**Kick-off: unpowered walking exoskeleton for both legs**

Rehabilitation centres want an unpowered exoskeleton that helps people with weak legs to walk, climb stairs and sit down. They lend the sets to many wearers, and their own technicians refit and repair them with hand tools. We plan 100 sets a year.

**Help at the joints**
- Hip: 4.6 N·m forward when the thigh is 20° back, and none from 10° forward onward. A technician can set it at least from 4.2 to 5.4 N·m.
- Knee: 3 N·m towards straight at 60° of bend. About 1 N·m keeps a seated knee bent.
- Toes: some lift as the foot swings. The wearer's own feet carry all weight.

**Movement**
- Hip from 20° back to 100° forward, and 20° out to the side.
- Knee from straight to 105°.

**Fit**
- Hip to knee: 350 to 400 mm, in steps of 12 mm at most.
- Adjustment at the lower leg 25 mm, in hip height 30 mm, in total pelvic width 80 mm.
- No wider than 600 mm at the widest setting, standing, so that wearers pass doors and chair arms.
- 3.5 kg at most.

**Loads**
- 20 N·m sideways at a hip, from a push on the leg.
- 20 N·m against the hip's end of travel.
- 50 N·m when a knee hits its end of travel.

**Use**
- Worn over clothes, indoors and out, for hours a day. Expect sweat, dust and rain.
- Closures on waist, thigh and shin open with one hand.
- Each leg comes off the waist without tools.
- No stored energy may throw parts out during use or adjustment.

We have machining, sheet-metal work, printing in plastics and metal, a sewing room and an assembly shop. Regular suppliers do casting, moulding, forging, composites, extrusion, springs, heat treatment and coatings.

---

**What the brief settles**

The device carries no body weight, so no rigid path to the floor is needed. The structure is sized by the 20 N·m sideways (56 N at a knee 360 mm below the hip) and by the knee's 50 N·m blow. A hundred sets mean 400 joints but only 100 of each handed shell. That favours one joint used four times, and shells without moulds.

**Help that stops when the wearer sits**

1. **A cam and a compression spring, not a torsion spring.** A torsion spring that gives 4.6 N·m over the 30° from 10° forward to 20° back has 0.153 N·m per degree. At 100° forward it would push back with 90 × 0.153 = 13.8 N·m, unless a clutch released it. A cam can simply be concentric there.

2. **Hip cam.** The spring has 3 mm wire, 16 mm outside diameter and 12 active coils, and gives about 31 N/mm. At 20° back the roller has risen 5.2 mm and the cam's slope is 13 mm per radian: (6 + 5.2) × 31.3 × 0.013 = 4.6 N·m. From 10° forward onward the track is concentric and gives none.

3. **Knee cam.** At 60° the lift is 4.6 mm and the slope 9.2 mm per radian: (6 + 4.6) × 31.3 × 0.0092 = 3.05 N·m. The track crests at 76° and falls by 0.8 mm until 98°. This dip holds a seated knee with about 1.1 N·m.

4. **Setting.** An M6 screw moves the spring's seat between two stops on the closing plate. At the hip the preload runs from 4 to 9.5 mm, or 3.8 to 6 N·m. The spring stays captive at both ends. A leaf spring clicks a ball over the screw's collar; thread friction holds the setting.

**One flat joint, four times**

5. **Housing.** A 70 mm drum with a 32 mm neck holds cam, roller and spring in a body 20 mm thick, plate included. The spring stands above the pivot, flat beside the body, so the joint adds little width. Housing and plate are milled from 6061-T6, because bearing seats, plunger guide and stops must agree. Hip and knee differ in cam, link and cover.

6. **Bearings.** Two 17 × 26 × 5 bearings have their centres 13 mm apart. 20 N·m puts 20 / 0.013 = 1.54 kN on each, and the spring adds up to 0.25 kN. A caged 6803 has a static rating of 1.3 to 1.6 kN, so full-complement bearings rated at 2.3 kN are used.

7. **Wear.** The cams are case-hardened 16MnCr5. A hardened 14 mm roller runs on a needle bearing in an acetal plunger.

8. **Ends of travel.** Two ears on the cam meet a block left standing in the drum. At about 25 mm radius, 50 N·m is 2 kN. Urethane cords in the block's flanks soften the contact.

9. **Dirt.** The bearings are sealed, liners shut the drum's radial holes, and a silicone plug closes the adjusting key's hole.

**A waist that fits many people**

10. **Two sliding halves.** A one-piece hoop would need nine sizes to cover 80 mm in 10 mm steps. Two halves on rods cover 100 mm. One round 12 mm rod would have to hold the 20 N·m of the hip's end of travel by 20 / 0.006 = 3.3 kN of friction. Two rods 82 mm apart take it as a pair of 244 N forces. Four wing knobs clamp them.

11. **Hollow arms.** Forks, arms and insets are sintered in PA12 with 1.6 mm walls. Two 1.2 mm webs keep the bend from flattening. Moulds for such closed, handed shapes don't suit 100 sets.

12. **Side swing and removal.** A 6 mm ball lock pin is both the side hinge and the leg's release. Five holes 10 mm apart set the hip's height. Heels on the hinge block end the swing at 10° in and 25° out.

13. **Belt.** A knob and a peg 36 mm apart join each arm to a carrier sewn into the belt. At 6 N·m the peg takes 6 / 0.0364 = 165 N. If it had to take the whole 20 N·m at the hip's end of travel, that would be 550 N, which needs a test. The belt's halves lap on hook tape and follow the frame's width.

**Thin links beside the leg**

14. **Flat 7075-T6.** The hip link is 35 × 4 mm, and 32 mm wide between its notches. Near the hub it sees about 18 N·m, or 210 MPa against a yield of 460 MPa.

15. **Thigh bar.** This 30 × 4 mm bar slides in the hip link, with eight holes from 340 to 410 mm. It must step in by 26.75 mm to pass behind the knee housing. Bent cold at an inside radius of 32 mm, its outer fibre stretches 4 / 68 = 5.9%; the sheet's elongation is 7 to 8%.

16. **Shin strut.** Two guides 47 mm apart close round the knee link and take the bending, so the index plunger only sets the length. The link has five holes for it, 7.5 mm apart.

17. **Toe lift.** The strut ends above the ankle. Two elastic straps run from it to a shoe harness and leave the ankle free. A rigid ankle would add a joint and mass where the leg swings fastest.

18. **Cuffs.** Padded fabric wraps thigh and shin. Six 38 mm side-release buckles, two of them at the belt, open with one hand.

There are no cables or hoses.

**Making**
- Sintered PA12: frame shells, belt carriers, knobs, covers, liners and cuff spacers.
- Milled: housings, plates, links, hinge parts, plungers, strut guides and cams. The cams are then hardened and ground on their faces.
- Turned: axles, rollers, spacer rings, sleeves and clamp nuts. The width rods are sawn from drawn 7075-T6 tube and slotted.
- Cut and bent: thigh bars, shin struts, cuff plates and preload catches. The struts' letters are engraved.
- Cut and sewn: belt, cuffs, straps and harness.
- Bought: bearings, index plungers, lock pins, buckles, rings and screws. Springs are coiled to our drawing.

**Assembly and service**
1. Bond each arm to its fork, then the rail and the inset into them. Slide the right half on the rods, fit the belt to it, then slide the left half on.
2. Put liners, buffers, bearings, axle and cam into each housing.
3. Add the spring pack with its seat run back, screw the seat forward of its rear stop, then add the closing plate, catch and link.
4. Set each preload on a torque rig. Fit the hip covers, then the hinge blocks and the bridges that close the thigh bar's guide.
5. Build the shin on the knee joint, fit the knee cover over it, screw on the thigh bar and slide it into the hip link. Fit the stop screw and button.
6. Pin the legs to the frame, then fit cuffs and harnesses.

For repair, pull the lock pin and the leg comes away. Four screws under the knee pad free the knee joint from its bar, and four free the hip joint from its hinge block. With the preload at its lowest, and the knee straight or the hip at least 10° forward, four more open the joint for a new spring or roller. Hold the spring as the plate lifts, and run its seat back before taking it out: it still presses with 78 N at the knee and 125 N at the hip. Bearings, axles, cams and links are pressed or bonded together and need a press and heat, so the centres must be asked whether they would swap whole joints instead.

**Check against the brief**

| Target | Verdict |
|---|---|
| Hip 4.6 N·m, set from 4.2 to 5.4 | Met by calculation before friction: 3.8 to 6; the torque given back is to be tested |
| Knee 3 N·m; seated hold 1 N·m | To be tested with friction and damper; calculated without them at 3.05 and 1.1, at 6 mm preload; the hold falls to about 0.8 at the lowest setting |
| Toe lift | To be tested |
| Hip 20° back, 100° forward, 20° out | Met: 25°, 110°, 25° |
| Knee to 105° | Met: 120° |
| Hip to knee 350 to 400 mm, steps of 12 | Met: 340 to 410, steps of 10 |
| Shin 25, hip height 30, pelvis 80 mm | Met: 30, about 38 (40 along the leaning frame), 100 |
| Width 600 mm | Met: about 521, over the catches |
| Mass 3.5 kg | Estimated at 2.7 to 3.0 without the dampers and the thicker walls; to be weighed |
| 20 N·m sideways | Missed by the printed frame, with a margin of 1.4 instead of 2, see below; the rest to be tested |
| 20 and 50 N·m on the stops | To be tested |
| Hours of daily use | To be tested; estimated fatigue margin of the springs 1.1 at the highest setting |
| Sweat, dust, rain | To be tested |
| One-hand closures; tool-free leg removal | Met: side-release buckles and hook tape; one ball lock pin a leg |
| Repair with hand tools | Missed for bearings, axles, cams and links; open until the centres answer on swapping joints |
| No parts thrown out | Met for the captive springs; not yet for an unstrapped knee, see below |

**Weak spots**
- There is no damper. Below 76° an unstrapped knee springs straight with up to 1.6 J, or 2 J at the highest setting. Open the shin cuff with the knee straight or seated, and hold the strut when unfolding it. Each knee needs a damper that brakes it only as it straightens; its size, and what it takes from the help and the stride, have to be worked out.
- There is no clutch, so the knee's spring also resists its swing. Weak wearers may then catch their toes: the clearance has to be tested with the dampers in and the wearer supported, and if it falls short the knee needs a clutch.
- The printed frame bears the side load briefly, not for good: an estimated 30 MPa against a strength of 42. That is a margin of 1.4, where plastics usually get 2: the walls must be thicker, and so heavier, where the stress peaks, by an amount to be worked out.
- The thigh bar's bend has little forming margin, so each lot of sheet needs a test bend.
- With the frame at its narrowest, the legs hang about 5° further out, because the cuffs are drawn for wider thighs. Whether cuffs drawn tight on slim thighs let the legs hang straight has to be worked out before release.
- The lower legs can be fitted to the wrong side; the foot then points backward. Hip covers, knee covers and shin struts carry the letter of their side, sunk 0.5 mm deep, so that a mismatch shows before the leg is worn.

The model that follows doesn't yet have the damper or the thicker walls. Both hold up its release, and so do the toe test, those in the table, the cuffs' fit on slim thighs and the centres' answer on repair.

design.py (build123d, millimetres) builds the pieces and their assembly, and ends with product, the parts list, where each made piece names the folder of its shop programs. Its other words: bodies: what moves as one, the first standing still; joins: how the copies of a body hold; joints: a tree, each at 0 in the pose drawn; flexible: thin and springy; stops: copies that meet at the end of a range; followers: pushed along until they touch; springs: their two ends; order: each copy with the way it comes from, and how far; show: about six seconds of the product at work; stands: false if it is held, hung or bolted down; mounted: what a wall, door or bench holds; slings: cloth or cord fast to two bodies; yearly: how many are made in a year; spec: the ratings, loads, sizes and flows of such a product. Part 1 of 4:

FILE: design.py
"""Unpowered hip and knee walking exoskeleton: a forked pelvic frame, four cam and spring joints, cuffs and toe-lift straps."""

import functools
import math

from build123d import *

# The pieces of a leg are drawn for the right side, about their pivot: X forward, Y up the link, Z outward.

# ---- Stance
HIP_X, HIP_Z = 215, 779  # the hip pivots, at the outer face of the drums
LEAN = 20  # the pelvic frame leans forward
THIGH, SHIN, ANKLE = 360, 220, 200  # hip to knee, knee to the strut's end, and from there to the floor
JOG = 6  # the knee lies further in than the hip
RIGHT, LEFT = SIDES = (1, -1)
SWING, HIP, KNEE = {RIGHT: -3, LEFT: -3}, {RIGHT: 6, LEFT: 17}, {RIGHT: 3, LEFT: 12}
SWING_RANGE, HIP_RANGE, KNEE_RANGE = (-10, 25), (-25, 110), (0, 120)
THIGH_TRAVEL, SHIN_TRAVEL, WIDTH_TRAVEL = (-20, 50), (-15, 15), (-30, 20)

# ---- Pelvic frame
ARM_Z, ARM_T, ARM_WALL, ARM_CROWN = -28, 24, 1.6, 2
ARM_OUT, ARM_IN = ARM_Z + ARM_T / 2, ARM_Z - ARM_T / 2
ARM_EDGE_R = (10, 6)  # outer and inner edges
BACK_X, ARM_BEND_R, PRONG_GAP = -195, 82, 100
PRONG_Z = PRONG_GAP / 2 - HIP_X
BEND_X, BEND_Z = BACK_X + ARM_BEND_R, ARM_Z - ARM_BEND_R
BEND_END = BEND_X - ARM_BEND_R * math.pi / 2
PRONG_END = BEND_END - BEND_Z + PRONG_Z
ARM_END = 27
# The arm laid flat, from the prongs to the hip: (along, height) of its lower and of its upper edge
ARM_ROWS = [(PRONG_END, 160, PRONG_END, 270), (-265, 161, -265, 270), (-233, 164, -233, 268), (-200, 170, -200, 263),
            (-170, 171, -170, 256), (-145, 165, -145, 247), (-120, 157, -113, 235), (-95, 150, -78, 220),
            (-72, 144, -45, 204), (-55, 138, -15, 188), (-44, 128, 12, 169), (-38, 114, 31, 142),
            (-36, 96, 36, 108), (-36, 74, 36, 78), (-36, 50, 36, 51), (-36, ARM_END, 36, ARM_END)]
FORK_Y, FORK_DEPTH, FORK_HALF, FORK_EDGE_R = 215, 82, 28, 6
BEND_WEB_YS, BEND_WEB_T, BEND_WEB_ARC = (188, 224), 1.2, (-5, 90)  # two webs inside the bend, from and through so many degrees of it
POWDER_HOLE, POWDER_HOLES = 10, 7  # in each web
INSET_LINE = [(-128, 145), (-122, 165), (-100, 181), (-62, 190), (-16, 176), (16, 146), (28, 108), (29, 70), (29, 20)]
INSET_Z, SEAM, SPLICE_X, SPLICE_L, SPLICE_LOW, SPLICE_SLOPE, PARTITION_END = -34, 0.25, -62, 12, 154, 27, 110
BOND_GAP, LAP_W, INSET_POST, RAIL_BRACE = 0.2, 4, (25.5, 41.3), 16  # the inset is bonded on laps, and closes the arm to a box
CHANNEL_W, CHANNEL_TOP, DRUM_RELIEF = 35, 139, (9, 37)
ROD_D, ROD_WALL, ROD_PITCH, ROD_GRIP, ROD_X = 12, 1, 82, 45, BACK_X + 1
ROD_YS = (FORK_Y - ROD_PITCH / 2, FORK_Y + ROD_PITCH / 2)
ROD_BORE, ROD_SLOT = ROD_GRIP - WIDTH_TRAVEL[0], 5.3
CLAMP_Z, CLAMP_X, CLAMP_BOSS = PRONG_Z + 18, BACK_X - 13.5, 15
CLAMP_NUT_D, CLAMP_NUT_L, WASHER_D, WASHER_T, WAVE_T = 9.8, 14, 15, 1, 0.5  # a barrel nut in the rod draws its wall against the fork
CLAMP_NUT_X, TONGUE, NUT_SLOT = ROD_X - ROD_D / 2 + ROD_WALL + CLAMP_NUT_D / 2, (2.8, 6), (3, 3)  # it is bonded on a tongue of the fork, in line with its bolt
KNOB_D, KNOB_BASE, KNOB_H, KNOB_BAR = 23, 5, 14, 7
BELT_KNOB, KNOB_SEAT_Z = (-82, 174), ARM_OUT - 1
BELT_WASHER_Z, BELT_SLEEVE_D, BELT_SLEEVE_L, BELT_BOLT_L = KNOB_SEAT_Z - 1.2, 8, 25, 35  # the belt's bolt clamps metal only: washers, sleeve and insert
INSERT_Z, INSERT_D, INSERT_L, INSERT_FLANGE = BELT_WASHER_Z - BELT_SLEEVE_L, 6.4, 9.5, 1
BELT_PEG, PEG_D, PEG_L, PEG_PLAY, BELT_POST_D, BELT_POST_WALL = (-95, 208), 9, 6, 0.3, 14, 2  # the hip spring's 6 N m put 165 N on the peg
RAIL_W, RAIL_L, RAIL_Y, RAIL_FLOOR, RAIL_Z, RAIL_TOP, RAIL_GAP = 48, 70, 81, 2, -36, -21, 34.2
RAIL_WINDOW, RAIL_EAR_Y, RAIL_EAR_T, RAIL_WASHER = (26, 58), 26.5, 7, (9, 0.8)  # its walls step down to the screws' ears
RAIL_GROOVE = (4, 46, 4.5)  # under each wall; it only lightens it
RAIL_SCREWS = [(x, y) for x in (-20.5, 20.5) for y in (-29.5, 29.5)]
PIN_D, PIN_Y, PIN_Z, PIN_HOLES, PIN_PITCH = 6, 91, -27, 5, 10
PIN_LAND_X, PIN_HEAD_D, PIN_HEAD_H, PIN_BUTTON = 35.5, 10, 8.5, (4, 2)
PIN_GRIP, PIN_TIP, PIN_BALL, PIN_OVER = 60, 7, 2.2, 7  # a ball lock pin: its balls come out behind the rail
BLOCK_L, BLOCK_GAP, BLOCK_FLANGE, BLOCK_WINDOW, BLOCK_HEEL, BUSH_D, BUSH_L = 32, 13, 3, (22, 12), 6.98, 8, 6

# ---- Spring joint, the same at hips and knees
DRUM_D, NECK_W, NECK_L, NECK_R, BODY_T, EDGE_R = 70, 32, 115, 6, 18.5, 2
HEAD_W, HEAD_Y, HEAD_SEAM = 30, 88, 0.3  # the neck steps in above a seam
DRUM_HOLE, DRUM_HOLES = 5, [hand * a for a in range(40, 180, 20) for hand in SIDES]
WINDOW_W, WINDOW_Y, WINDOW_DEPTH = 8, (80, 105), 0.7  # the window is blind, so that grease stays in and grit out
LINER_T, LINER_H, LINER_GAP, LINER_ARC = 0.8, 13, 0.1, (31, 168)  # two dark liners shut the drum's holes from inside
DRUM_BORE, FLOOR_T, MID_Z, POCKET_R = 66, 1.5, -10, 3.2
GUIDE_W, GUIDE_END, SPRING_ROOM, THRUST_Y, JOURNAL_SLOT, KEY_HOLE = 28, 76, 17, 103, (6.6, 4.8), 4
SIDE_POCKET_W, SIDE_POCKET_Y, END_HOLE, END_HOLE_Z = 27, (84, 98), 8, -3  # these only lighten it
STEP_Y, STEP_Z, KEY_PLUG = SIDE_POCKET_Y[1], -3.8, (7, 5)  # the floor steps up to guide the catch's ball, and a plug shuts the key's hole
BEARING_D, BEARING_OD, BEARING_W, BOSS_D, LIP_D = 17, 26, 5, 30, 24  # full-complement 6803, rated 2.3 kN static: 20 N m sideways and the spring put 1.8 kN on one
BEARING_ZS, BEARING_SEAT = (-6, -19), BEARING_OD + 0.02  # the housing's bearing is bonded in; the other floats, so that the closing plate lifts off by hand
STOP_HALF, STOP_NOSE = 4, 21.5  # a block of the drum's own metal ends the range both ways: 130 MPa in a blow of 50 N m
BUFFER_D, BUFFER_L, BUFFER_PROUD, BUFFER_GRIP = 3, 12, 0.5, 0.1  # a urethane cord in each of its flanks
BUFFERS = [(hand * (STOP_HALF + BUFFER_PROUD - BUFFER_D / 2), -STOP_NOSE - BUFFER_D) for hand in SIDES]
PLATE_T, SPIGOT_W, SPIGOT_H, SPIGOT_ARCS = 1.5, 2, 1, ((60, 120), (140, 164))
BACK_Z = -BODY_T - PLATE_T
PLATE_SCREW_R, PLATE_SCREW_ANGLES, PLATE_SCREW_DEPTH, MOUNT_DEPTH = 32.5, (50, 130, 230, 310), 6.5, 10
MOUNT_HOLES = [(x, PIN_Y + y) for x in (-11, 11) for y in (-11, 11)]
CAM_T, CAM_HUB, EAR_R, EAR_W, EAR_CORNER = 3.8, 14.5, 28.5, 6, 1.2
CAM_SEAT, CAM_CORNER, CAM_PLAY, FIT = 17.2, 2.5, 0.06, 0.04  # retaining compound fills the cam's play
LINK_SEAT, SEAT_CORNER, LINK_PRESS, LEAD_IN = (14, 12), 2.2, 0.04, 0.3  # the link is pressed on: it bears with 425 MPa in a blow of 50 N m
# Slopes are (degrees, mm of lift a radian); the pressure angle is 27 degrees at most
HIP_CAM = dict(base=17, start=-LEAN - 10, slopes=[(0, 0), (14, 13), (30, 13), (37, 7)], hole=8, holes=[(17.5, 16)], turns=[LEAN + a for a in HIP_RANGE])
KNEE_CAM = dict(base=15.5, start=0, slopes=[(0, 0), (20, 2.5), (40, 6), (60, 9.2), (76, 0), (82, -3), (90, -3), (98, 0), (122, 0)], hole=6, holes=[(14.5, 82), (14.5, 112), (16, 141)], turns=[-a for a in KNEE_RANGE[::-1]])
COLLAR_D, SHOULDER_D, RING_D, RING_T, AXLE_BORE = 23, 19.5, 22, 2, 13
JOURNAL = BEARING_D + 0.01  # m5
NEEDLE_OD, NEEDLE_L, NEEDLE_D, NEEDLE_N, NEEDLE_WALL = 8, 8, 1.5, 8, 0.5  # drawn cup needle bearing HK0408
ROLLER_D, ROLLER_W, ROLLER_HUB, ROLLER_PIN, ROLLER_PIN_HOLE, FORK_W, FORK_ROOT = 14, 5, 11, 4, 3.95, 8.4, 7.6
PLUNGER_W, PLUNGER_T, PLUNGER_SEAT, PLUNGER_TOP, NOSE_R, SKIRT_T = GUIDE_W - 0.15, SPRING_ROOM - 0.2, 10, 36, 4.5, 8
SPRING_OD, SPRING_WIRE, SPRING_COILS, SPRING_FREE, SPRING_FITTED = 16, 3, 12, 63, 57  # 31 N/mm; a stair works the knee's from 310 to 615 MPa
SEAT_W, SEAT_T, SEAT_L, SPRING_PILOT, NUT_H, PRELOAD_TOP = SPRING_ROOM - 0.3, 3, 7, 9.6, 3, 106.5
SEAT_STOP, SEAT_STOP_X, SEAT_STOP_Y = (3.5, 4), 6.25, 87.5  # ends the preload at 9.5 mm at the hip and 8 at the knee: 760 MPa in a stride, 720 on a stair
REST_W, REST_Y, REST_Z = 10, (96, THRUST_Y - NUT_H - 0.3), MID_Z - 3.2  # a shoulder under the collar, at which the seat stops with 2.5 mm of preload or more
CATCH_W, CATCH_T, CATCH_BEND, CATCH_LEGS, CATCH_OUT, CATCH_SCREW_Y = 7, 0.8, 3.6, (83.5, 103.5), 25, 111
CATCH_BALL, BALL_HOLE, BALL_Y = 5, 5.1, THRUST_Y - NUT_H / 2

# ---- Links and covers
LINK_Z, HUB_TOP, HUB_D, LINK_W = 1, 6, 39, 35
NOTCH_D, NOTCH_DEPTH, NOTCH_TOP, NOTCH_PITCH = 5, 1.5, -42, 10  # along both edges of the links
HUB_HOLE, HUB_HOLE_R, HUB_HOLES = 6.5, 14, (-48, 0, 48)  # these only lighten it
HIP_LINK_T, HIP_LINK_L, SLIDE_W, SLIDE_Y, GUIDE_DEPTH, GUIDE_PLAY = 4, 164, 43, -112, 4.5, 0.6  # the guide has room for the bar's coat
SLIDE_T, SLIDE_STEP_Y, SLIDE_WINDOW, SLIDE_WINDOW_AT = 3, -119, (28, 7), (10.5, -146)  # the link is lightened where its lips stiffen it
BUTTON_Y, BUTTON_D, BUTTON_PIN, BUTTON_BOSS, BUTTON_TRAVEL = -137, 17, 5, 11.5, 4
SHIM_D, BUTTON_Z, BUTTON_THREAD = 16, HUB_TOP + 0.5, 5  # the button clamps the cover's tail through a shim
CROWN_H, CROWN_R = 8, 4  # the buttons' rounded heads
BAR_W, BAR_T, BAR_TOP, BAR_PITCH, BAR_FOOT_W, BAR_CORNER = 30, 4, -68, 10, 36, 4
BAR_BEND_R = 8 * BAR_T  # wide enough to bend 7075-T6 cold
BAR_JOG_Y, BAR_FOOT_Y = THIGH_TRAVEL[0] - HIP_LINK_L, NECK_L - THIGH  # the jog runs from the guide's end, at the shortest setting, to the knee housing
BUTTON_HOLE, BUTTON_CLEAR, BAR_KEY_SLOT, BAR_FOOT_HOLE = 5.2, 8.2, (15, 5), 16
BAR_END = MOUNT_HOLES[0][1] - 6 - THIGH
BAR_HOLES = [BUTTON_Y + d for d in range(THIGH_TRAVEL[0], THIGH_TRAVEL[1] + 1, BAR_PITCH)]
KNEE_LINK_W, KNEE_LINK_T, KNEE_LINK_L, KNEE_LINK_CORNER = 24, HUB_TOP - LINK_Z, 124, 2
GUIDE_PIN_Y, GUIDE_PIN_D, GUIDE_PIN_HOLE, STRUT_SLOT = -66, 6, 5.97, 6.4  # a pin in the strut's slot ends the shin's travel
SHIN_BUTTON_Y, SHIN_PITCH, BUTTON_COLLAR_D, BUTTON_COLLAR_T = -95, 7.5, 14, 2.4  # the shin locks like the thigh; its button stands on a collar
KNEE_LINK_HOLES = [SHIN_BUTTON_Y + k * SHIN_PITCH for k in range(-2, 3)]
STRUT_GUIDE_YS, STRUT_GUIDE_L, STRUT_GUIDE_T, STRUT_GUIDE_X, STRUT_PLAY = (-57, -104), 8, 2, 15, 0.2  # two guides close round the link, and take all bending off the button
STRUT_GUIDE_H, STRUT_GUIDE_SCREWS = KNEE_LINK_T + STRUT_PLAY + STRUT_GUIDE_T, [(hand * STRUT_GUIDE_X, y) for y in STRUT_GUIDE_YS for hand in SIDES]  # tapped right through the thin strut
STRUT_Z, STRUT_T, STRUT_W, STRUT_NECK, STRUT_TOP, STRUT_TAPER = LINK_Z + KNEE_LINK_T, 3, 36, 26, -37, (-118, -172)
HEEL_R, THROAT_R, HOOK_H, HOOK_R, HOOK_TURN, TAB_H, TAB_SLOT = 30, 12, 21, 45, 75, 28, 10
HEEL = Vector(STRUT_W / 2 - HEEL_R, HEEL_R - SHIN)
HOOK_X = STRUT_W / 2 - STRUT_NECK - THROAT_R
HOOK_WINDOW = (5, 18, 8)  # from and through so many degrees of the hook, and its height
STRAP_SLOT, HEEL_SLOT, TAB_BAR = (4, 22), 21, 6
SHIN_CUFF, SPACER_L, SPACER_SIZE, SPACER_PITCH, SPACER_WINDOW = (STRUT_W / 2 - STRUT_NECK / 2, -156), 20.5, (16, 32), 20, (12, 14)
TRI_CORNER, TRI_REACH, TRI_SIDE = 22, 25, 39.5  # the triangular covers: corner radius, its distance from the pivot, and that of the sides
COVER_Z, COVER_FACE, COVER_TOP, COVER_WALL, COVER_PAD, COVER_SCREW_X = 2, 7, 15, 1.6, 10, 15
COVER_OUTLINE = [(-25, -168), (-27, -125), (-26.5, -95), (-23.5, -66), (-30, -47), (-43, -31), (-48, -12), (-42, 11), (-28, 35), (-14, 50), (0, 55),
                 (14, 50), (28, 35), (42, 11), (48, -12), (43, -36), (34, -66), (28.5, -101), (26, -130), (25, -168)]
COVER_SLOT, COVER_PANEL = (9, -93), (22, -80)  # width, and where it begins
COVER_CORE, PAD_BAR = [(0.9, HUB_TOP + 2), (0.4, COVER_PAD), (-1.1, COVER_TOP - 1)], 10  # the hip cover is cored to an even wall, and its pad to a bar under the screws
BEZEL_W, BEZEL_H, DOME_TOP, CENTRE_D, CENTRE_HOLE, SLEEVE_D, SLEEVE_FOOT, SLEEVE_TOP = 12.5, 3, 22, 27, 4, 8, 18, 15
PRY_NOTCH = (4, 1)  # in the centre cap's rim
CAP_LEDGE = 1.5  # the centre cap is glued on it
LETTER_DEPTH, HIP_LETTER_Y, KNEE_LETTER_Z, STRUT_LETTER_Y = 0.5, -61, 6.5, -125  # R or L, so that no leg is put together from both sides
O_RING, DOME_FLOOR = 2, SLEEVE_TOP - 1.6  # an O-ring, squeezed by a fifth, holds dome and bezel down

# ---- Belt, cuffs and straps
WEB_T, WEB_W, PAD_T, PAD_EDGE, BINDING_W = 1, 38, 4, 4, 6
BELT_HALF, BELT_BACK, BELT_FRONT, BELT_R, BELT_H, BELT_Z, BELT_STRAP_PITCH = 168, -78, 186, 120, 148, 251, 64
BELT_ENDS, BELT_END_R, BELT_BUCKLE_X = (-35, 30), 30, 18
BELT_LAP, BELT_LAP_R, BELT_HOOK = (-28, 64), 60, (50, 100)  # its halves lap at the back on hook tape, and are set to the frame's width
TAIL_GAP, TAIL_TURN = 1.15, {"belt": 78, "cuff": 90}  # a plug strap's tail lies back on the strap, so many degrees round the body
BELT_SLOT, BELT_SLOT_ANGLE, BELT_SLOT_Y, LUMBAR_TURN = (24, 54), 28.5, 210, 22  # the carriers' posts pass the belt
CARRIER_T, CARRIER_ARC, CARRIER_Y = 2.5, (12, 36), (181, 250)
CUFF_PLATE_T, CUFF_PLATE_H, CUFF_FLAT, WING_L, WING_TURN, WING_R, WING_SLOT = 1.5, 48, 46, 15, 15, 3, (4, 10)
CUFF_CORNER, WING_SLOT_L, WING_SLOT_R = 5, 42, 2.9
CUFF_SCREWS = [(x, y) for x in (-18.4, 18.4) for y in (-15, 15)]
POST_D, POST_L, BRIDGE, BRIDGE_T = 6, 15, (45, 10), 2  # the thigh cuff stands on posts, over two bridges that close the bar's guide
CUFF_LAP, CUFF_TUCK = 10, 6.2  # a cuff's ends lap under its buckle: degrees beyond the flat, and how far the inner end lies in
THIGH_CUFF_Y, PAD_OFF = -145, 4.3
BRIDGE_YS = [THIGH_CUFF_Y + y for _, y in CUFF_SCREWS[:2]]
BAR_STOP_HEAD = 4.5  # a screw in the thigh bar meets the upper bridge at the longest setting
BAR_STOP_Y = BRIDGE_YS[1] + BRIDGE[1] / 2 + BAR_STOP_HEAD / 2 + THIGH_TRAVEL[1]
THIGH_PAD = dict(across=166, deep=172, r=70, high=80, drop=10)
SHIN_PAD = dict(across=138, deep=140, r=56, high=70, drop=0)
KNEE_STRAP_W, KNEE_STRAP_Y, KNEE_STRAP_R, KNEE_STRAP_Z, LEG_Z = 50, 57, 67, -96, -92
KNEE_FOLD, KNEE_HOOK = 100, 40  # degrees round the leg: the strap's folded end, and its hook tape
KNEE_PAD_T, KNEE_PAD_W, KNEE_PAD_TOP, KNEE_PAD_R, KNEE_PAD_RAMP = 5, 38, 110, 8, 16
ANKLE_W, FRONT_SLOPE, REAR_SLOPE, REAR_R, RING_SPAN, RING_WIRE = 20, 51, 30, 45, 12, 2.5
FRONT_RING, FRONT_LANDING, FRONT_END, FRONT_ADJUSTERS, FRONT_TAIL, REAR_TAIL = 128, 222, 262, (26, 96), 70, 26
REAR_RING, REAR_END, REAR_ADJUSTER = 80, 226, 31
SOLE_T, CLOTH_T, SHOE_W, SHOE_R, SHOE_ENDS, SHOE_WAIST = 1, 1, 100, 8, ((-84, 22), (196, 16)), ((64, 14), (84, 14))
HEEL_FLAP = [(-70, 0), (-58, 30), (34, 30), (50, 0)]  # corners above the fold, which are then rounded
TOE_FLAP = [(98, 0), (102, 16), (128, 16), (140, 34), (168, 34), (182, 0)]
FLAP_R, FLAP_BINDING = {"heel": 24, "toe": 9}, 5
TOE_STRAP, INSTEP_STRAP, HEEL_STRAP = (113, 68, 11), (18, 98, 22), (-10, 80, 20)  # where each lies, how far it reaches, and where its loop's tab begins
HEEL_STRAP_Z, HEEL_TAB_X, HEEL_TAB_R, LOOP_TAB_L, ARCH_R, ARCH_HOOK = 28, -60, 6, 20, 38, 60
BUCKLE_W, BUCKLE_H, BUCKLE_SOCKET, BUCKLE_PLUG, BUCKLE_BAR, BUCKLE_WALL, BUCKLE_MOUTH = 43.5, 8.5, 41, 22, 4, 1.5, 7.5

# ---- Screws: clearance holes, and the heads of ISO 7380
CLEAR = {2.5: 2.9, 3: 3.4, 5: 5.5, 6: 6.6}
BUTTON_HEAD = {2.5: (4.7, 1.4), 3: (5.7, 1.65), 5: (9.5, 2.75)}
UP = (Align.CENTER, Align.CENTER, Align.MIN)
DOWN = (Align.CENTER, Align.CENTER, Align.MAX)


# ======== Shared shapes

def polar(r, angle):
    """A point round a pivot, counted from the spring housing's line."""
    return Vector(0, r).rotate(Axis.Z, angle)


def level(z):
    return Plane.XY.offset(z)


def cam_seat(play=0.0):
    """A D with three flats, by which the axle turns its cam; it fits in one position."""
    half = (CAM_SEAT - play) / 2
    with BuildSketch() as seat:
        Circle(half)
        Rectangle(2 * half, half, align=(Align.CENTER, Align.MIN))
        fillet(seat.vertices().group_by(Axis.Y)[-1].filter_by(lambda v: abs(v.X) > 1), CAM_CORNER)
    return seat.sketch


def link_seat(press=0.0):
    """A rectangle, by which a link turns its axle."""
    with BuildSketch() as seat:
        RectangleRounded(LINK_SEAT[0] + press, LINK_SEAT[1] + press, SEAT_CORNER + press / 2)
    return seat.sketch


# The outlines of R and L, in widths of their stroke. L is drawn reversed, since the left pieces are mirrored
LETTERS = {RIGHT: [(-2, -3), (-1, -3), (-1, -0.5), (-0.2, -0.5), (0.8, -3), (2, -3), (1, -0.5), (1.4, -0.5), (2, 0.1), (2, 2.4), (1.4, 3), (-2, 3)],
           LEFT: [(-2, -3), (2, -3), (2, 3), (1, 3), (1, -2), (-2, -2)]}


def side_letter(side, stroke=2):
    """The letter of a piece's side, six strokes high."""
    with BuildSketch() as letter:
        Polygon(*[(stroke * x, stroke * y) for x, y in LETTERS[side]], align=None)
        if side == RIGHT:
            with Locations((0, 1.25 * stroke)):
                Rectangle(2 * stroke, 1.5 * stroke, mode=Mode.SUBTRACT)
    return letter.sketch


def turned(points):
    """A body of revolution about Z from (radius, z) corners."""
    with BuildPart() as body:
        with BuildSketch(Plane.XZ):
            Polygon(*points, align=None)
        revolve(axis=Axis.Z)
    return body.part


def tube(bore, outside, length, z=0.0):
    return turned([(bore / 2, z), (outside / 2, z), (outside / 2, z + length), (bore / 2, z + length)])


def course(rounds):
    """The straight runs of a band that passes round circles (x, y, r): r is positive where it turns left, 0 at its ends. Each is (start, end, heading)."""
    runs = []
    for (x0, y0, r0), (x1, y1, r1) in zip(rounds, rounds[1:]):
        heading = math.degrees(math.atan2(y1 - y0, x1 - x0) - math.asin((r1 - r0) / math.hypot(x1 - x0, y1 - y0)))
        runs.append((Vector(x0, y0) - polar(r0, heading), Vector(x1, y1) - polar(r1, heading), heading))
    return runs


def turns(rounds):
    """The angle through which the band turns at each circle."""
    runs = course(rounds)
    return [math.copysign((b[2] - a[2]) * math.copysign(1, r) % 360, r) for a, b, (_, _, r) in zip(runs, runs[1:], rounds[1:])]


def band(rounds, width, thick=WEB_T):
    """A strip of webbing, padding or sheet along its course in XY, its width along Z."""
    runs = course(rounds)
    with BuildPart() as strip:
        with BuildSketch():
            with BuildLine():
                for off in (thick / 2, -thick / 2):
                    for start, end, heading in runs:
                        Line(start + polar(off, heading), end + polar(off, heading))
                    for (_, _, heading), turn, (x, y, r) in zip(runs, turns(rounds), rounds[1:]):
                        ThreePointArc(*[Vector(x, y) + polar(off - r, heading + turn * f) for f in (0, 0.5, 1)])
                for tip, heading in ((runs[0][0], runs[0][2]), (runs[-1][1], runs[-1][2])):
                    Line(tip + polar(thick / 2, heading), tip - polar(thick / 2, heading))
            make_face()
        extrude(amount=width / 2, both=True)
    return strip.part


def shifted(rounds, at, heading, hand=1):
    """Circles laid out along +x, moved to a point and a heading; hand -1 lays them to the other side."""
    return [(*tuple(Vector(at) + Vector(x, hand * y).rotate(Axis.Z, heading))[:2], hand * r) for x, y, r in rounds]


def backward(rounds):
    return [(x, y, -r) for x, y, r in reversed(rounds)]


def leaving(circle, heading, run=2):
    """A band's end, a little after it has left a circle at this heading; before it meets the circle, if the run is negative."""
    x, y, r = circle
    return (*tuple(Vector(x, y) - polar(r, heading) + polar(run, heading - 90))[:2], 0)


def wider(circle, by):
    x, y, r = circle
    return x, y, r + math.copysign(by, r)


def eye(rise, bar=6.5):
    """The end of a strap that runs along +x, turns right round a bar and is sewn back on itself."""
    return [(0, -1.5, -1.5), (0, 1.5 - rise, -1.5), (-bar, 3 - rise, -3), (-bar - 10, -1.3, 0)]


# ======== Pelvic frame

def on_arm(along, y):
    """A point of the arm's middle surface, and the way out from the wearer there."""
    turn = min(max(BEND_X - along, 0) / ARM_BEND_R, math.pi / 2)
    out = Vector(-math.sin(turn), 0, math.cos(turn))
    return Vector(BEND_X + max(along - BEND_X, 0), y, BEND_Z + min(along - BEND_END, 0)) + out * ARM_BEND_R, out


def arm_section(row, wall):
    (low, out_low), (high, out_high) = on_arm(*row[:2]), on_arm(*row[2:])
    half, t = (high - low).length / 2 - wall, ARM_T / 2 - wall
    with BuildSketch() as section:
        with BuildLine():
            Polyline((-half, t - ARM_CROWN), (-half, -t), (half, -t), (half, t - ARM_CROWN))
            ThreePointArc((half, t - ARM_CROWN), (0, t), (-half, t - ARM_CROWN))
        make_face()
        fillet(section.vertices().group_by(Axis.Y)[-1], ARM_EDGE_R[0] - wall)
        fillet(section.vertices().group_by(Axis.Y)[0], ARM_EDGE_R[1] - wall)
    return Plane((low + high) / 2, x_dir=high - low, z_dir=(high - low).cross(out_low + out_high)) * section.face()


@functools.cache
def arm_body(wall=0.0):
    return Solid.make_loft([arm_section(row, wall).outer_wire() for row in ARM_ROWS])


def forked(wall=0.0):
    """The arm with its opening at the back, or the room inside it."""
    with BuildPart() as arm:
        add(arm_body(wall))
        with BuildSketch(Plane((BACK_X - ARM_T, FORK_Y, PRONG_Z), x_dir=(0, 0, 1), z_dir=(1, 0, 0))):
            Ellipse(FORK_DEPTH + wall, FORK_HALF + wall)
        extrude(amount=3 * ARM_T, mode=Mode.SUBTRACT)
        fillet(arm.edges(Select.LAST).filter_by(lambda e: e.bounding_box().size.Z > FORK_DEPTH / 2), FORK_EDGE_R - wall)
    return arm.part


@functools.cache
def arm_shell():
    with BuildPart() as room:
        add(forked(ARM_WALL))
        with Locations((BACK_X, ARM_END + ARM_WALL, PRONG_Z + 2 * ARM_WALL)):
            Box(600, 300, 200, align=(Align.CENTER, Align.MIN, Align.MIN), mode=Mode.INTERSECT)
        with BuildSketch(level(PRONG_Z)):  # sleeves for the rods, on webs
            with Locations(*[(ROD_X, y) for y in ROD_YS]):
                Circle(ROD_D / 2 + ARM_WALL)
                Rectangle(2 * ARM_T, ARM_WALL)
        extrude(amount=ROD_BORE + ARM_WALL, mode=Mode.SUBTRACT)
        with Locations(*[Plane((ROD_X, y, CLAMP_Z), z_dir=(-1, 0, 0)) for y in ROD_YS]):
            Cylinder(6, ARM_T, align=UP, mode=Mode.SUBTRACT)
        with BuildSketch(*[Plane((BEND_X, y, BEND_Z), x_dir=(1, 0, 0), z_dir=(0, -1, 0)) for y in BEND_WEB_YS]):  # webs keep the bend from flattening
            Polygon((0, 0), *[polar(2 * ARM_BEND_R, a) for a in (BEND_WEB_ARC[0], sum(BEND_WEB_ARC))], align=None)
            with PolarLocations(ARM_BEND_R, POWDER_HOLES, 90 + BEND_WEB_ARC[0], BEND_WEB_ARC[1], endpoint=True):
                Circle(POWDER_HOLE / 2, mode=Mode.SUBTRACT)
        extrude(amount=BEND_WEB_T / 2, both=True, mode=Mode.SUBTRACT)
    with BuildPart() as shell:
        add(forked())
        add(room.part, mode=Mode.SUBTRACT)
    return shell.part


def inset_outline(gap):
    with BuildSketch() as outline:
        with BuildLine():
            Spline(*INSET_LINE)
            Polyline(INSET_LINE[-1], (INSET_LINE[0][0], INSET_LINE[-1][1]), INSET_LINE[0])
        make_face()
        if gap:
            offset(amount=gap)
    return outline.sketch


def inset_zone(gap, deeper=0.0):
    """The part of the arm that the grey inset takes."""
    with BuildPart() as zone:
        extrude(level(INSET_Z - deeper) * inset_outline(gap), amount=ARM_T, dir=(0, 0, 1))
    return zone.part


def arm_partition():
    """A wall behind the inset's edge."""
    with BuildPart() as wall:
        with BuildSketch(level(ARM_IN - ARM_T / 2)):
            add(inset_outline(SEAM + ARM_WALL))
            add(inset_outline(SEAM), mode=Mode.SUBTRACT)
            with Locations((0, PARTITION_END)):
                Rectangle(-2 * BACK_X, FORK_Y, align=(Align.CENTER, Align.MIN), mode=Mode.INTERSECT)
        extrude(amount=2 * ARM_T)
    return wall.part


def channel_lining(wall):
    """The channel above the rail, with its walls."""
    with BuildSketch() as lining:
        with Locations((0, CHANNEL_TOP + wall)):
            Rectangle(CHANNEL_W + 2 * wall, CHANNEL_TOP + wall - RAIL_Y + RAIL_L / 2, align=(Align.CENTER, Align.MAX))
    return lining.sketch


def arm_lap():
    """The ledge on which the inset's edge is bonded."""
    with BuildPart() as lap:
        add(arm_body(ARM_WALL + BOND_GAP))
        add(arm_body(2 * ARM_WALL), mode=Mode.SUBTRACT)
        add(inset_zone(2 * SEAM, ARM_WALL), mode=Mode.INTERSECT)
        add(inset_zone(-LAP_W, -LAP_W), mode=Mode.SUBTRACT)
        with Locations((-CHANNEL_W / 2 - ARM_WALL - SEAM, CHANNEL_TOP + ARM_WALL + SEAM)):
            Box(RAIL_L, FORK_Y, RAIL_L * 2, align=(Align.MIN, Align.MAX, Align.CENTER), mode=Mode.SUBTRACT)
        Box(4 * RAIL_L, 2 * (ARM_END + 2 * ARM_WALL), 2 * RAIL_L, mode=Mode.SUBTRACT)
        with Locations(BELT_KNOB):
            Cylinder(KNOB_D / 2 + 2, -2 * (KNOB_SEAT_Z - 2 * ARM_WALL - 2), mode=Mode.SUBTRACT)
    return lap.part


def drum_relief():
    """Room for the hip's drum when the leg swings in."""
    with BuildPart() as relief:
        with Locations((0, DRUM_RELIEF[0], INSET_Z - 0.5)):
            Cylinder(DRUM_RELIEF[1], ARM_T, align=UP)
    return relief.part


@functools.cache
def fork_and_arm():
    """Half of the frame, before it is parted at the splice."""
    pin_ys = [RAIL_Y + (k - PIN_HOLES // 2) * PIN_PITCH for k in range(PIN_HOLES)]
    rail_screws = [(x, RAIL_Y + y) for x, y in RAIL_SCREWS]
    back = Plane((CLAMP_X, 0, CLAMP_Z), x_dir=(0, 1, 0), z_dir=(1, 0, 0))
    tongue_end = CLAMP_Z + CLAMP_NUT_L / 2 - NUT_SLOT[1]
    with BuildPart() as rim:  # carries the lap
        add(arm_body(ARM_WALL / 2))
        add(arm_body(2 * ARM_WALL + BOND_GAP), mode=Mode.SUBTRACT)
        add(inset_zone(3 * SEAM, LAP_W / 2), mode=Mode.INTERSECT)
        split(bisect_by=level(INSET_Z), keep=Keep.BOTTOM)
    with BuildPart() as ribs:  # bosses, ribs, the rail's pads and the pin's backing
        with BuildSketch(level(ARM_IN)):
            add(channel_lining(ARM_WALL + 0.5))
            add(channel_lining(-0.5), mode=Mode.SUBTRACT)
            with Locations(*[(0, y) for _, y in rail_screws[:2]]):
                Rectangle(2 * RAIL_W, RAIL_BRACE)
            with Locations(INSET_POST):
                Circle(4)
            with Locations(BELT_KNOB, BELT_PEG):
                Circle(BELT_POST_D / 2)
        extrude(amount=INSET_Z - ARM_IN)
        with Locations((0, RAIL_Y, ARM_IN)):
            Box(RAIL_GAP, RAIL_L, ARM_T, align=UP, mode=Mode.SUBTRACT)
        with BuildSketch(level(ARM_IN)):
            with Locations(*[(x, RAIL_Y) for x, _ in RAIL_SCREWS[::2]]):
                Rectangle(10, RAIL_L)
        extrude(amount=RAIL_Z - ARM_IN)
        with Locations((RAIL_W / 2 + SEAM, RAIL_Y, ARM_IN)):
            Box(ARM_T, PIN_HOLES * PIN_PITCH, RAIL_TOP - ARM_IN, align=(Align.MIN, Align.CENTER, Align.MIN))
        with Locations((0, RAIL_Y, RAIL_Z)):
            Box(RAIL_W + 2 * SEAM, RAIL_L + 2 * SEAM, ARM_T, align=UP, mode=Mode.SUBTRACT)
        add(arm_partition())
        add(arm_body(ARM_WALL / 2), mode=Mode.INTERSECT)
    with BuildPart() as arm:
        add(arm_shell())
        add(inset_zone(SEAM), mode=Mode.SUBTRACT)
        add(ribs.part)
        add(rim.part)
        add(arm_lap())
        add(drum_relief(), mode=Mode.SUBTRACT)
        with BuildSketch(back):  # bosses under the clamp knobs
            with Locations(*[(y, 0) for y in ROD_YS]):
                Circle(CLAMP_BOSS / 2)
        extrude(amount=3.5)
        with BuildSketch(back):
            with Locations(*[(y, 0) for y in ROD_YS]):
                Circle(CLEAR[5] / 2)
        extrude(amount=ROD_X - CLAMP_X, mode=Mode.SUBTRACT)
        with Locations(*[(ROD_X, y, PRONG_Z) for y in ROD_YS]):
            Cylinder(ROD_D / 2 + 0.15, ROD_BORE, align=UP, mode=Mode.SUBTRACT)
            Cone(ROD_D / 2 + 1, ROD_D / 2, 1, align=UP, mode=Mode.SUBTRACT)
        with BuildSketch(level(tongue_end)):  # a tongue in each bore reaches into the rod, and carries the clamp nut
            with Locations(*[(CLAMP_NUT_X, y) for y in ROD_YS]):
                Rectangle(*TONGUE)
        extrude(amount=PRONG_Z + ROD_BORE - tongue_end)
        with Locations(Plane((PIN_LAND_X, 0, PIN_Z), x_dir=(0, 1, 0), z_dir=(1, 0, 0))):
            with Locations((RAIL_Y, 0)):
                Box(PIN_HOLES * PIN_PITCH + 2, PIN_HEAD_D + 1, 5, align=UP, mode=Mode.SUBTRACT)
            with Locations(*[(y, 0) for y in pin_ys]):
                Cylinder(CLEAR[PIN_D] / 2, PIN_LAND_X - RAIL_W / 2, align=DOWN, mode=Mode.SUBTRACT)
        with Locations(Plane((0, 0, ARM_IN - 1), x_dir=(1, 0, 0), z_dir=(0, 0, 1))):
            with Locations(*rail_screws):
                Cylinder(RAIL_WASHER[0] / 2 + 0.25, 3, align=UP, mode=Mode.SUBTRACT)
                Cylinder(CLEAR[3] / 2, 8, align=UP, mode=Mode.SUBTRACT)
        with BuildSketch(level(ARM_IN - 1)):  # for the belt's sleeve and peg
            with Locations(BELT_KNOB):
                Circle((BELT_SLEEVE_D + BOND_GAP) / 2)
            with Locations(BELT_PEG):
                SlotOverall(PEG_D + 1.5, PEG_D + PEG_PLAY, rotation=90 + LEAN)
        extrude(amount=8, mode=Mode.SUBTRACT)
    return arm.part


def slab(start, end):
    with BuildPart() as between:
        with Locations((start, 0, 0)):
            Box(end - start, 600, 400, align=(Align.MIN, Align.CENTER, Align.CENTER))
    return between.part


@functools.cache
def make_right_pelvic_fork():
    with BuildPart() as fork:
        add(fork_and_arm())
        add(slab(2 * BACK_X, SPLICE_X), mode=Mode.INTERSECT)
    return fork.part


@functools.cache
def make_right_pelvic_arm():
    with BuildPart() as spigot:  # bonded into the fork
        add(slab(SPLICE_X - SPLICE_L, SPLICE_X) & arm_body(ARM_WALL + BOND_GAP))
        with BuildSketch():  # passes the partition
            with Locations((SPLICE_X, INSET_LINE[3][1] + SEAM + ARM_WALL + 0.2)):
                Polygon((0, 0), (-SPLICE_L, SPLICE_L * math.tan(math.radians(SPLICE_SLOPE))), (-SPLICE_L, -5), (0, -2.2), align=None)
        extrude(amount=2 * ARM_IN, mode=Mode.SUBTRACT)
        add(slab(SPLICE_X, SPLICE_X + 4) & arm_body(ARM_WALL / 2))
        add(arm_body(2 * ARM_WALL), mode=Mode.SUBTRACT)
        add(inset_zone(2 * SEAM, SEAM), mode=Mode.SUBTRACT)
        Box(600, 2 * SPLICE_LOW, 400, mode=Mode.SUBTRACT)
    with BuildPart() as arm:
        add(fork_and_arm())
        add(slab(SPLICE_X, -BACK_X), mode=Mode.INTERSECT)
        add(spigot.part)
    return arm.part


@functools.cache
def make_right_arm_inset():
    with BuildPart() as ribs:  # bosses and the channel's lining
        with BuildSketch(level(INSET_Z)):
            with Locations(INSET_POST):
                Circle(3)
            with Locations(BELT_KNOB):
                Circle(BELT_POST_D / 2)
            add(channel_lining(ARM_WALL))
        extrude(amount=ARM_T)
        with Locations((CHANNEL_W / 2, RAIL_Y - RAIL_L / 2, RAIL_TOP - 2)):  # the strip in front of the channel is solid
            Box(RAIL_W / 4, RAIL_L + 14, ARM_T, align=Align.MIN)
        with Locations((*BELT_KNOB, KNOB_SEAT_Z)):
            Cylinder(KNOB_D / 2 + 1.5, 2 * ARM_WALL, align=DOWN)
        add(arm_body(ARM_WALL / 2), mode=Mode.INTERSECT)
    with BuildPart() as inset:
        add(arm_shell())
        add(ribs.part)
        add(inset_zone(0), mode=Mode.INTERSECT)
        with BuildSketch(level(INSET_Z + 1.5)):
            RectangleRounded(CHANNEL_W, 2 * CHANNEL_TOP, 5)
        extrude(amount=ARM_T, mode=Mode.SUBTRACT)
        with Locations((0, RAIL_Y, RAIL_TOP + SEAM)):
            Box(RAIL_W + 2 * SEAM, RAIL_L + 2 * SEAM, ARM_T, align=DOWN, mode=Mode.SUBTRACT)
            Box(2 * PIN_LAND_X, PIN_HOLES * PIN_PITCH + 2 * SEAM, ARM_T, align=(Align.MIN, Align.CENTER, Align.MAX), mode=Mode.SUBTRACT)
        add(drum_relief(), mode=Mode.SUBTRACT)
        with Locations((*BELT_KNOB, KNOB_SEAT_Z)):
            Cylinder(KNOB_D / 2 + 0.5, 5, align=UP, mode=Mode.SUBTRACT)
            Cylinder(WASHER_D / 2 + SEAM, KNOB_SEAT_Z - BELT_WASHER_Z, align=DOWN, mode=Mode.SUBTRACT)
            Cylinder((BELT_SLEEVE_D + BOND_GAP) / 2, ARM_T, align=DOWN, mode=Mode.SUBTRACT)
    return inset.part


def make_left_pelvic_fork():
    return mirror(make_right_pelvic_fork(), Plane.YZ)


def make_left_pelvic_arm():
    return mirror(make_right_pelvic_arm(), Plane.YZ)


def make_left_arm_inset():
    return mirror(make_right_arm_inset(), Plane.YZ)


@functools.cache
def make_right_belt_carrier():
    """A curved plate that is sewn into the belt, on a hollow oval post that takes the hip spring's torque from the belt knob and the peg. It is drawn upright, like the belt."""
    knob, peg = (Vector(p).rotate(Axis.Z, -LEAN) for p in (BELT_KNOB, BELT_PEG))
    corner = Plane((BELT_BACK + BELT_R, 0, BELT_HALF - BELT_R - HIP_X), x_dir=(0, 0, 1), z_dir=(0, 1, 0))
    way = Vector(0, 0, 1).rotate(Axis.Y, -CARRIER_ARC[0])
    with BuildPart() as carrier:
        with BuildSketch(Plane(corner.origin, x_dir=way, z_dir=way.cross(Vector(0, 1, 0)))):
            with Locations((BELT_R - WEB_T, CARRIER_Y[0])):
                Rectangle(CARRIER_T, CARRIER_Y[1] - CARRIER_Y[0], align=(Align.MAX, Align.MIN))
        revolve(axis=Axis(corner.origin, (0, -1, 0)), revolution_arc=CARRIER_ARC[1])
        fillet(carrier.edges().filter_by(lambda e: abs(e.length - CARRIER_T) < 0.01), 12)
        with BuildSketch(level(ARM_IN)):
            SlotCenterPoint((knob + peg) / 2, knob, BELT_POST_D)
        extrude(amount=-40)
        with Locations(corner):
            Cylinder(BELT_R - WEB_T - CARRIER_T, 2 * CARRIER_Y[1] + 2, mode=Mode.SUBTRACT)
        with Locations((peg.X, peg.Y, ARM_IN)):
            Cylinder(PEG_D / 2, PEG_L, align=UP)
        chamfer(carrier.edges().group_by(Axis.Z)[-1], 1)
        with BuildSketch(level(ARM_IN - 2 * ARM_WALL)):  # hollow, from the belt's side
            SlotCenterPoint((knob + peg) / 2, knob, BELT_POST_D - 2 * BELT_POST_WALL)
            with Locations(knob):
                Circle(BELT_POST_D / 2, mode=Mode.SUBTRACT)
        extrude(amount=-BELT_R, mode=Mode.SUBTRACT)
        with Locations((knob.X, knob.Y, ARM_IN)):  # for the sleeve's end, and the M5 heat-set insert under it
            CounterBoreHole(INSERT_D / 2, (BELT_SLEEVE_D + BOND_GAP) / 2, ARM_IN - INSERT_Z + INSERT_FLANGE, ARM_IN - INSERT_Z + INSERT_L + 2)
    return carrier.part


def make_left_belt_carrier():
    return mirror(make_right_belt_carrier(), Plane.YZ)


def rod_profile():
    r, end = ROD_D / 2, PRONG_GAP / 2 + ROD_GRIP
    return [(r - ROD_WALL, -end), (r - 0.4, -end), (r, 0.4 - end), (r, end - 0.4), (r - 0.4, end), (r - ROD_WALL, end)]


def rod_slots():
    """The clamp bolts pass the wall here to their nuts, and end the width's travel."""
    with BuildSketch(Plane((0, 0, 0), x_dir=(0, 0, 1), z_dir=(-1, 0, 0))) as slots:
        for side in SIDES:
            with Locations((side * (HIP_X + CLAMP_Z + sum(WIDTH_TRAVEL) / 2), 0)):
                SlotOverall(WIDTH_TRAVEL[1] - WIDTH_TRAVEL[0] + 5, ROD_SLOT)
    return slots.sketch


def make_width_rod():
    with BuildPart() as rod:
        add(turned(rod_profile()))
        extrude(rod_slots(), amount=ROD_D, mode=Mode.SUBTRACT)
    return rod.part


def clamp_nut_profile():
    r, half = CLAMP_NUT_D / 2, CLAMP_NUT_L / 2
    return [(0, -half), (r - 0.5, -half), (r, 0.5 - half), (r, half - 0.5), (r - 0.5, half), (0, half)]


def make_clamp_nut():
    """The width rod slides over it. Its slot sits on the fork's tongue."""
    with BuildPart() as nut:
        add(turned(clamp_nut_profile()))
        with Locations(Plane.YZ):  # M5
            Cylinder(2.5, 2 * CLAMP_NUT_D, mode=Mode.SUBTRACT)
        with Locations((0, 0, CLAMP_NUT_L / 2)):
            Box(NUT_SLOT[0], 2 * CLAMP_NUT_D, NUT_SLOT[1], align=DOWN, mode=Mode.SUBTRACT)
    return nut.part


def make_wing_knob():
    with BuildPart() as knob:
        Cylinder(KNOB_D / 2, KNOB_BASE, align=UP)
        fillet(knob.edges().group_by(Axis.Z)[-1], 1.5)
        with BuildSketch(Plane.XZ):
            Polygon((-KNOB_BAR / 2 - 1.5, 1), (KNOB_BAR / 2 + 1.5, 1), (KNOB_BAR / 2 - 0.5, KNOB_H), (0.5 - KNOB_BAR / 2, KNOB_H), align=None)
        extrude(amount=KNOB_D / 2 + 0.5, both=True)
        fillet(knob.edges().group_by(Axis.Z)[-1].filter_by(Axis.X), 5)
        fillet(knob.edges().filter_by(Axis.Y).group_by(Axis.Z)[-1], 1.2)
        with BuildSketch():  # takes the head of an ISO 4017 M5 bolt
            RegularPolygon(4.15, 6, major_radius=False)
        extrude(amount=3.5, mode=Mode.SUBTRACT)
    return knob.part


def rail_window():
    with BuildSketch() as window:
        RectangleRounded(*RAIL_WINDOW, 6)
    return window.sketch


def rail_grooves():
    with BuildSketch() as grooves:
        with Locations(*[(x, 0) for x, _ in RAIL_SCREWS[::2]]):
            SlotOverall(RAIL_GROOVE[1], RAIL_GROOVE[0], rotation=90)
    return grooves.sketch


def make_hinge_rail():
    """Carries the hinge pin at one of five heights; it is bonded in, and screwed through large washers."""
    with BuildPart() as rail:
        with Locations((0, 0, RAIL_Z)):
            Box(RAIL_W, RAIL_L, RAIL_TOP - RAIL_Z, align=UP)
        with Locations((0, 0, RAIL_Z + RAIL_FLOOR)):
            Box(RAIL_GAP, RAIL_L, ARM_T, align=UP, mode=Mode.SUBTRACT)
        extrude(rail_window(), amount=RAIL_Z, mode=Mode.SUBTRACT)
        extrude(level(RAIL_Z) * rail_grooves(), amount=RAIL_GROOVE[2], mode=Mode.SUBTRACT)
        chamfer(rail.edges().filter_by(Axis.Y).group_by(Axis.Z)[-1].filter_by(lambda e: abs(e.center().X) < RAIL_W / 2 - 1), 0.5)
        with Locations(Plane((0, 0, PIN_Z), x_dir=(0, 1, 0), z_dir=(1, 0, 0))):
            with GridLocations(PIN_PITCH, 0, PIN_HOLES, 1):  # reamed in line
                Cylinder(PIN_D / 2, 2 * RAIL_W, mode=Mode.SUBTRACT)
        with Locations(*[(0, end * (RAIL_EAR_Y + RAIL_L / 2), RAIL_Z + RAIL_EAR_T) for end in SIDES]):
            Box(2 * RAIL_W, RAIL_L, ARM_T, align=UP, mode=Mode.SUBTRACT)
        with Locations(*[(x, y, RAIL_Z) for x, y in RAIL_SCREWS]):  # M3
            Cylinder(1.5, RAIL_EAR_T, align=UP, mode=Mode.SUBTRACT)
    return rail.part


def hinge_block_profile():
    """Seen along the pin, in (Y, Z) from it: its two heels meet the rail's floor at the ends of the side swing."""
    heels = [(end * BLOCK_L / 2, -BLOCK_HEEL / math.cos(math.radians(a)) + end * BLOCK_L / 2 * math.tan(math.radians(a))) for end, a in zip((-1, 1), SWING_RANGE)]
    noses = [tuple(polar(-BLOCK_HEEL, a))[:2] for a in SWING_RANGE]
    return [(-BLOCK_L / 2, BACK_Z - PIN_Z), heels[0], *noses, heels[1], (BLOCK_L / 2, BACK_Z - PIN_Z)]


def block_window():
    with BuildSketch() as window:
        SlotOverall(*BLOCK_WINDOW, rotation=90)
    return window.sketch

def make_hinge_block():
    with BuildPart() as block:
        with BuildSketch(Plane.YZ):
            Polygon(*hinge_block_profile(), align=None)
            Circle(BUSH_D / 2, mode=Mode.SUBTRACT)
        extrude(amount=NECK_W / 2, both=True)
        chamfer(block.edges().filter_by(GeomType.CIRCLE), 0.3)
        with Locations((0, 0, BACK_Z - PIN_Z - BLOCK_FLANGE)):
            Box(BLOCK_GAP, 2 * BLOCK_L, ARM_T, align=DOWN, mode=Mode.SUBTRACT)
        with Locations(*[(x, y - PIN_Y, BACK_Z - PIN_Z - BLOCK_FLANGE) for x, y in MOUNT_HOLES]):
            Cylinder(CLEAR[3] / 2, BLOCK_FLANGE, align=UP, mode=Mode.SUBTRACT)
            Cylinder(3.25, ARM_T, align=DOWN, mode=Mode.SUBTRACT)
        extrude(block_window(), amount=ARM_T, mode=Mode.SUBTRACT)
    return block.part


# ======== Spring joint

def housing_outline():
    run = math.sqrt(POCKET_R ** 2 - (POCKET_R - (NECK_W - HEAD_W) / 2) ** 2)
    with BuildSketch() as outline:
        with BuildLine():
            Polyline((0, 0), (NECK_W / 2, 0), (NECK_W / 2, HEAD_Y))
            TangentArc((HEAD_W / 2, HEAD_Y + run), (NECK_W / 2, HEAD_Y), tangent=(0, -1))
            FilletPolyline((HEAD_W / 2, HEAD_Y + run), (HEAD_W / 2, NECK_L), (0, NECK_L), radius=NECK_R)
            mirror(about=Plane.YZ)
        make_face()
        Circle(DRUM_D / 2)
        fillet(outline.vertices().filter_by(lambda v: 1 < v.Y < DRUM_D / 2), POCKET_R)
    return outline.sketch


def housing_pocket(top=THRUST_Y):
    """The cam's room with the stop block and the screws' bosses, the plunger's guide and the spring's room."""
    with BuildSketch() as pocket:
        Circle(DRUM_BORE / 2)
        with Locations(*[polar(PLATE_SCREW_R, a) for a in PLATE_SCREW_ANGLES]):
            Circle(DRUM_D / 2 - PLATE_SCREW_R, mode=Mode.SUBTRACT)
        with Locations((0, -STOP_NOSE)):
            Rectangle(2 * STOP_HALF, DRUM_D, align=(Align.CENTER, Align.MAX), mode=Mode.SUBTRACT)
        fillet(pocket.vertices().filter_by(lambda v: Vector(v).length > DRUM_BORE / 2 - 0.01 and abs(v.Y) > 1), POCKET_R)
        for width, (start, end) in ((GUIDE_W, (0, GUIDE_END)), (SPRING_ROOM, (0, top)), (SIDE_POCKET_W, SIDE_POCKET_Y)):
            with Locations((0, start)):
                RectangleRounded(width, end - start, POCKET_R, align=(Align.CENTER, Align.MIN))
    return pocket.sketch


def journal_slot():
    with BuildSketch() as slot:
        with Locations((0, THRUST_Y)):
            RectangleRounded(JOURNAL_SLOT[0], 2 * JOURNAL_SLOT[1], 2.2)
    return slot.sketch


def catch_window():
    with BuildSketch() as window:
        with Locations((0, sum(WINDOW_Y) / 2)):
            RectangleRounded(WINDOW_W, WINDOW_Y[1] - WINDOW_Y[0], 2.2)
    return window.sketch


END_HOLES = [(hand * (HEAD_W / 2 - NECK_R), NECK_L - NECK_R) for hand in SIDES]


def make_joint_housing():
    with BuildPart() as housing:
        extrude(housing_outline(), amount=BODY_T, dir=(0, 0, -1))
        fillet(housing.faces().sort_by(Axis.Z)[-1].edges(), EDGE_R)
        with BuildSketch(Plane.YZ):  # the seam
            with Locations((HEAD_Y, 0)):
                Polygon((-HEAD_SEAM, 0), (0, -HEAD_SEAM), (HEAD_SEAM, 0), align=None)
        extrude(amount=NECK_W, both=True, mode=Mode.SUBTRACT)
        extrude(level(STEP_Z) * housing_pocket(), amount=BODY_T, dir=(0, 0, -1), mode=Mode.SUBTRACT)
        extrude(level(-FLOOR_T) * housing_pocket(STEP_Y), amount=BODY_T, dir=(0, 0, -1), mode=Mode.SUBTRACT)
        chamfer(housing.faces().sort_by(Axis.Z)[0].inner_wires()[0].edges(), LEAD_IN)
        extrude(level(MID_Z + JOURNAL_SLOT[0] / 2) * journal_slot(), amount=-BODY_T, mode=Mode.SUBTRACT)
        with Locations(*[(x, y, END_HOLE_Z) for x, y in END_HOLES]):
            Cylinder(END_HOLE / 2, BODY_T, align=DOWN, mode=Mode.SUBTRACT)
        extrude(catch_window(), amount=-WINDOW_DEPTH, mode=Mode.SUBTRACT)
        with Locations((0, BALL_Y)):
            Hole(BALL_HOLE / 2, CATCH_BALL)
        Cylinder(BOSS_D / 2, -BEARING_ZS[0], align=DOWN)
        with Locations((0, 0, BEARING_ZS[0])):  # 26 G7
            Cylinder(BEARING_SEAT / 2, BEARING_W, align=UP, mode=Mode.SUBTRACT)
            Cone(BEARING_SEAT / 2 + LEAD_IN, BEARING_SEAT / 2, LEAD_IN, align=UP, mode=Mode.SUBTRACT)
        Hole(LIP_D / 2)
        for angle in DRUM_HOLES:
            with Locations(Plane(polar(DRUM_D / 2, angle) + Vector(0, 0, MID_Z), z_dir=polar(1, angle))):
                Cylinder(DRUM_HOLE / 2, 2 * (DRUM_D - DRUM_BORE), mode=Mode.SUBTRACT)
        with Locations(Plane((0, NECK_L, MID_Z), z_dir=(0, 1, 0))):  # the key reaches the preload screw through this
            Hole(KEY_HOLE / 2, NECK_L - THRUST_Y)
        with Locations((0, CATCH_SCREW_Y)):  # M2.5
            Hole(1.25, -MID_Z)
        with Locations(level(-BODY_T)):
            with Locations(*BUFFERS):
                Cylinder((BUFFER_D - BUFFER_GRIP) / 2, BUFFER_L + 0.5, align=UP, mode=Mode.SUBTRACT)
            with Locations(*[polar(PLATE_SCREW_R, a) for a in PLATE_SCREW_ANGLES]):  # M2.5
                Cylinder(1.25, PLATE_SCREW_DEPTH, align=UP, mode=Mode.SUBTRACT)
            with Locations(*MOUNT_HOLES):  # M3
                Cylinder(1.5, MOUNT_DEPTH, align=UP, mode=Mode.SUBTRACT)
    return housing.part


def make_drum_liner():
    """Follows the drum's wall over its bosses, and is bonded to it; turned over, it serves the other side."""
    with BuildPart() as liner:
        with BuildSketch():
            add(offset(housing_pocket(), -LINER_GAP, mode=Mode.PRIVATE))
            add(offset(housing_pocket(), -LINER_GAP - LINER_T, mode=Mode.PRIVATE), mode=Mode.SUBTRACT)
            Polygon((0, 0), *[polar(DRUM_D, a) for a in (LINER_ARC[0], 90, LINER_ARC[1])], align=None, mode=Mode.INTERSECT)
            Circle(EAR_R, mode=Mode.SUBTRACT)
        extrude(amount=LINER_H / 2, both=True)
    return liner.part


def plate_spigot():
    with BuildSketch() as sectors:
        for first, last in SPIGOT_ARCS:
            Polygon((0, 0), polar(DRUM_D, first), polar(DRUM_D, last), align=None)
        mirror(about=Plane.YZ)
    with BuildSketch() as spigot:
        Circle(DRUM_BORE / 2 - FIT / 2)
        Circle(DRUM_BORE / 2 - SPIGOT_W, mode=Mode.SUBTRACT)
        add(sectors.sketch, mode=Mode.INTERSECT)
    return spigot.sketch


def seat_stops():
    with BuildSketch() as pads:
        with Locations((-SEAT_STOP_X, SEAT_STOP_Y), (SEAT_STOP_X, SEAT_STOP_Y)):
            Rectangle(*SEAT_STOP, align=(Align.CENTER, Align.MAX))
    return pads.sketch


def collar_rest():
    with BuildSketch() as rest:
        with Locations((0, sum(REST_Y) / 2)):
            Rectangle(REST_W, REST_Y[1] - REST_Y[0])
    return rest.sketch


def make_closing_plate():
    seat = BEARING_ZS[1]
    with BuildPart() as plate:
        extrude(level(BACK_Z) * housing_outline(), amount=PLATE_T, dir=(0, 0, 1))
        extrude(level(-BODY_T) * plate_spigot(), amount=SPIGOT_H, dir=(0, 0, 1))
        extrude(level(-BODY_T) * seat_stops(), amount=SPIGOT_H)
        with Locations((0, 0, BACK_Z)):
            Cylinder(BOSS_D / 2, seat + BEARING_W - BACK_Z, align=UP)
        with Locations((0, 0, seat)):  # 26 G7
            Cylinder(BEARING_SEAT / 2, BEARING_W, align=UP, mode=Mode.SUBTRACT)
        chamfer(plate.edges().group_by(Axis.Z)[-1].sort_by(SortBy.RADIUS)[0], LEAD_IN)
        Hole(LIP_D / 2, DRUM_D)
        with Locations(*[polar(PLATE_SCREW_R, a) for a in PLATE_SCREW_ANGLES]):
            Hole(CLEAR[2.5] / 2, DRUM_D)
        with Locations(*MOUNT_HOLES):
            Hole(CLEAR[3] / 2, DRUM_D)
        extrude(level(-BODY_T) * collar_rest(), amount=BODY_T + REST_Z)
    return plate.part


def axle_profile():
    r, low, top, cam = JOURNAL / 2, BEARING_ZS[1] + 0.2, HUB_TOP - 0.2, MID_Z + CAM_T / 2
    return [(r - 0.4, low), (r, low + 0.4), (r, cam - CAM_T), (COLLAR_D / 2, cam - CAM_T), (COLLAR_D / 2, cam + 1.5),
            (SHOULDER_D / 2, cam + 1.5), (SHOULDER_D / 2, BEARING_ZS[0]), (r, BEARING_ZS[0]), (r, top)]


def make_axle():
    profile = axle_profile()
    low, top, cone = profile[0][1], profile[-1][1], (AXLE_BORE / 2 - 2.5) / math.tan(math.radians(59))
    with BuildPart() as axle:
        add(turned([*profile, (2.5, top), (2.5, MID_Z + 2 + cone), (AXLE_BORE / 2, MID_Z + 2), (AXLE_BORE / 2, low)]))  # M5 from the outer end
        for seat, z, length in ((cam_seat(CAM_PLAY), MID_Z - CAM_T / 2, CAM_T), (link_seat(LINK_PRESS), LINK_Z - 0.2, HUB_TOP)):
            with BuildSketch(level(z)):
                Circle(COLLAR_D)
                add(seat, mode=Mode.SUBTRACT)
            extrude(amount=length, mode=Mode.SUBTRACT)
        chamfer(axle.faces().sort_by(Axis.Z)[-1].outer_wire().edges(), LEAD_IN)
    return axle.part


def make_spacer_ring():
    """Bears on a bearing's inner ring only."""
    r = BEARING_D / 2 + 0.05
    return turned([(r, 0), (SHOULDER_D / 2, 0), (SHOULDER_D / 2, RING_T / 2), (RING_D / 2, RING_T / 2), (RING_D / 2, RING_T), (r, RING_T)])
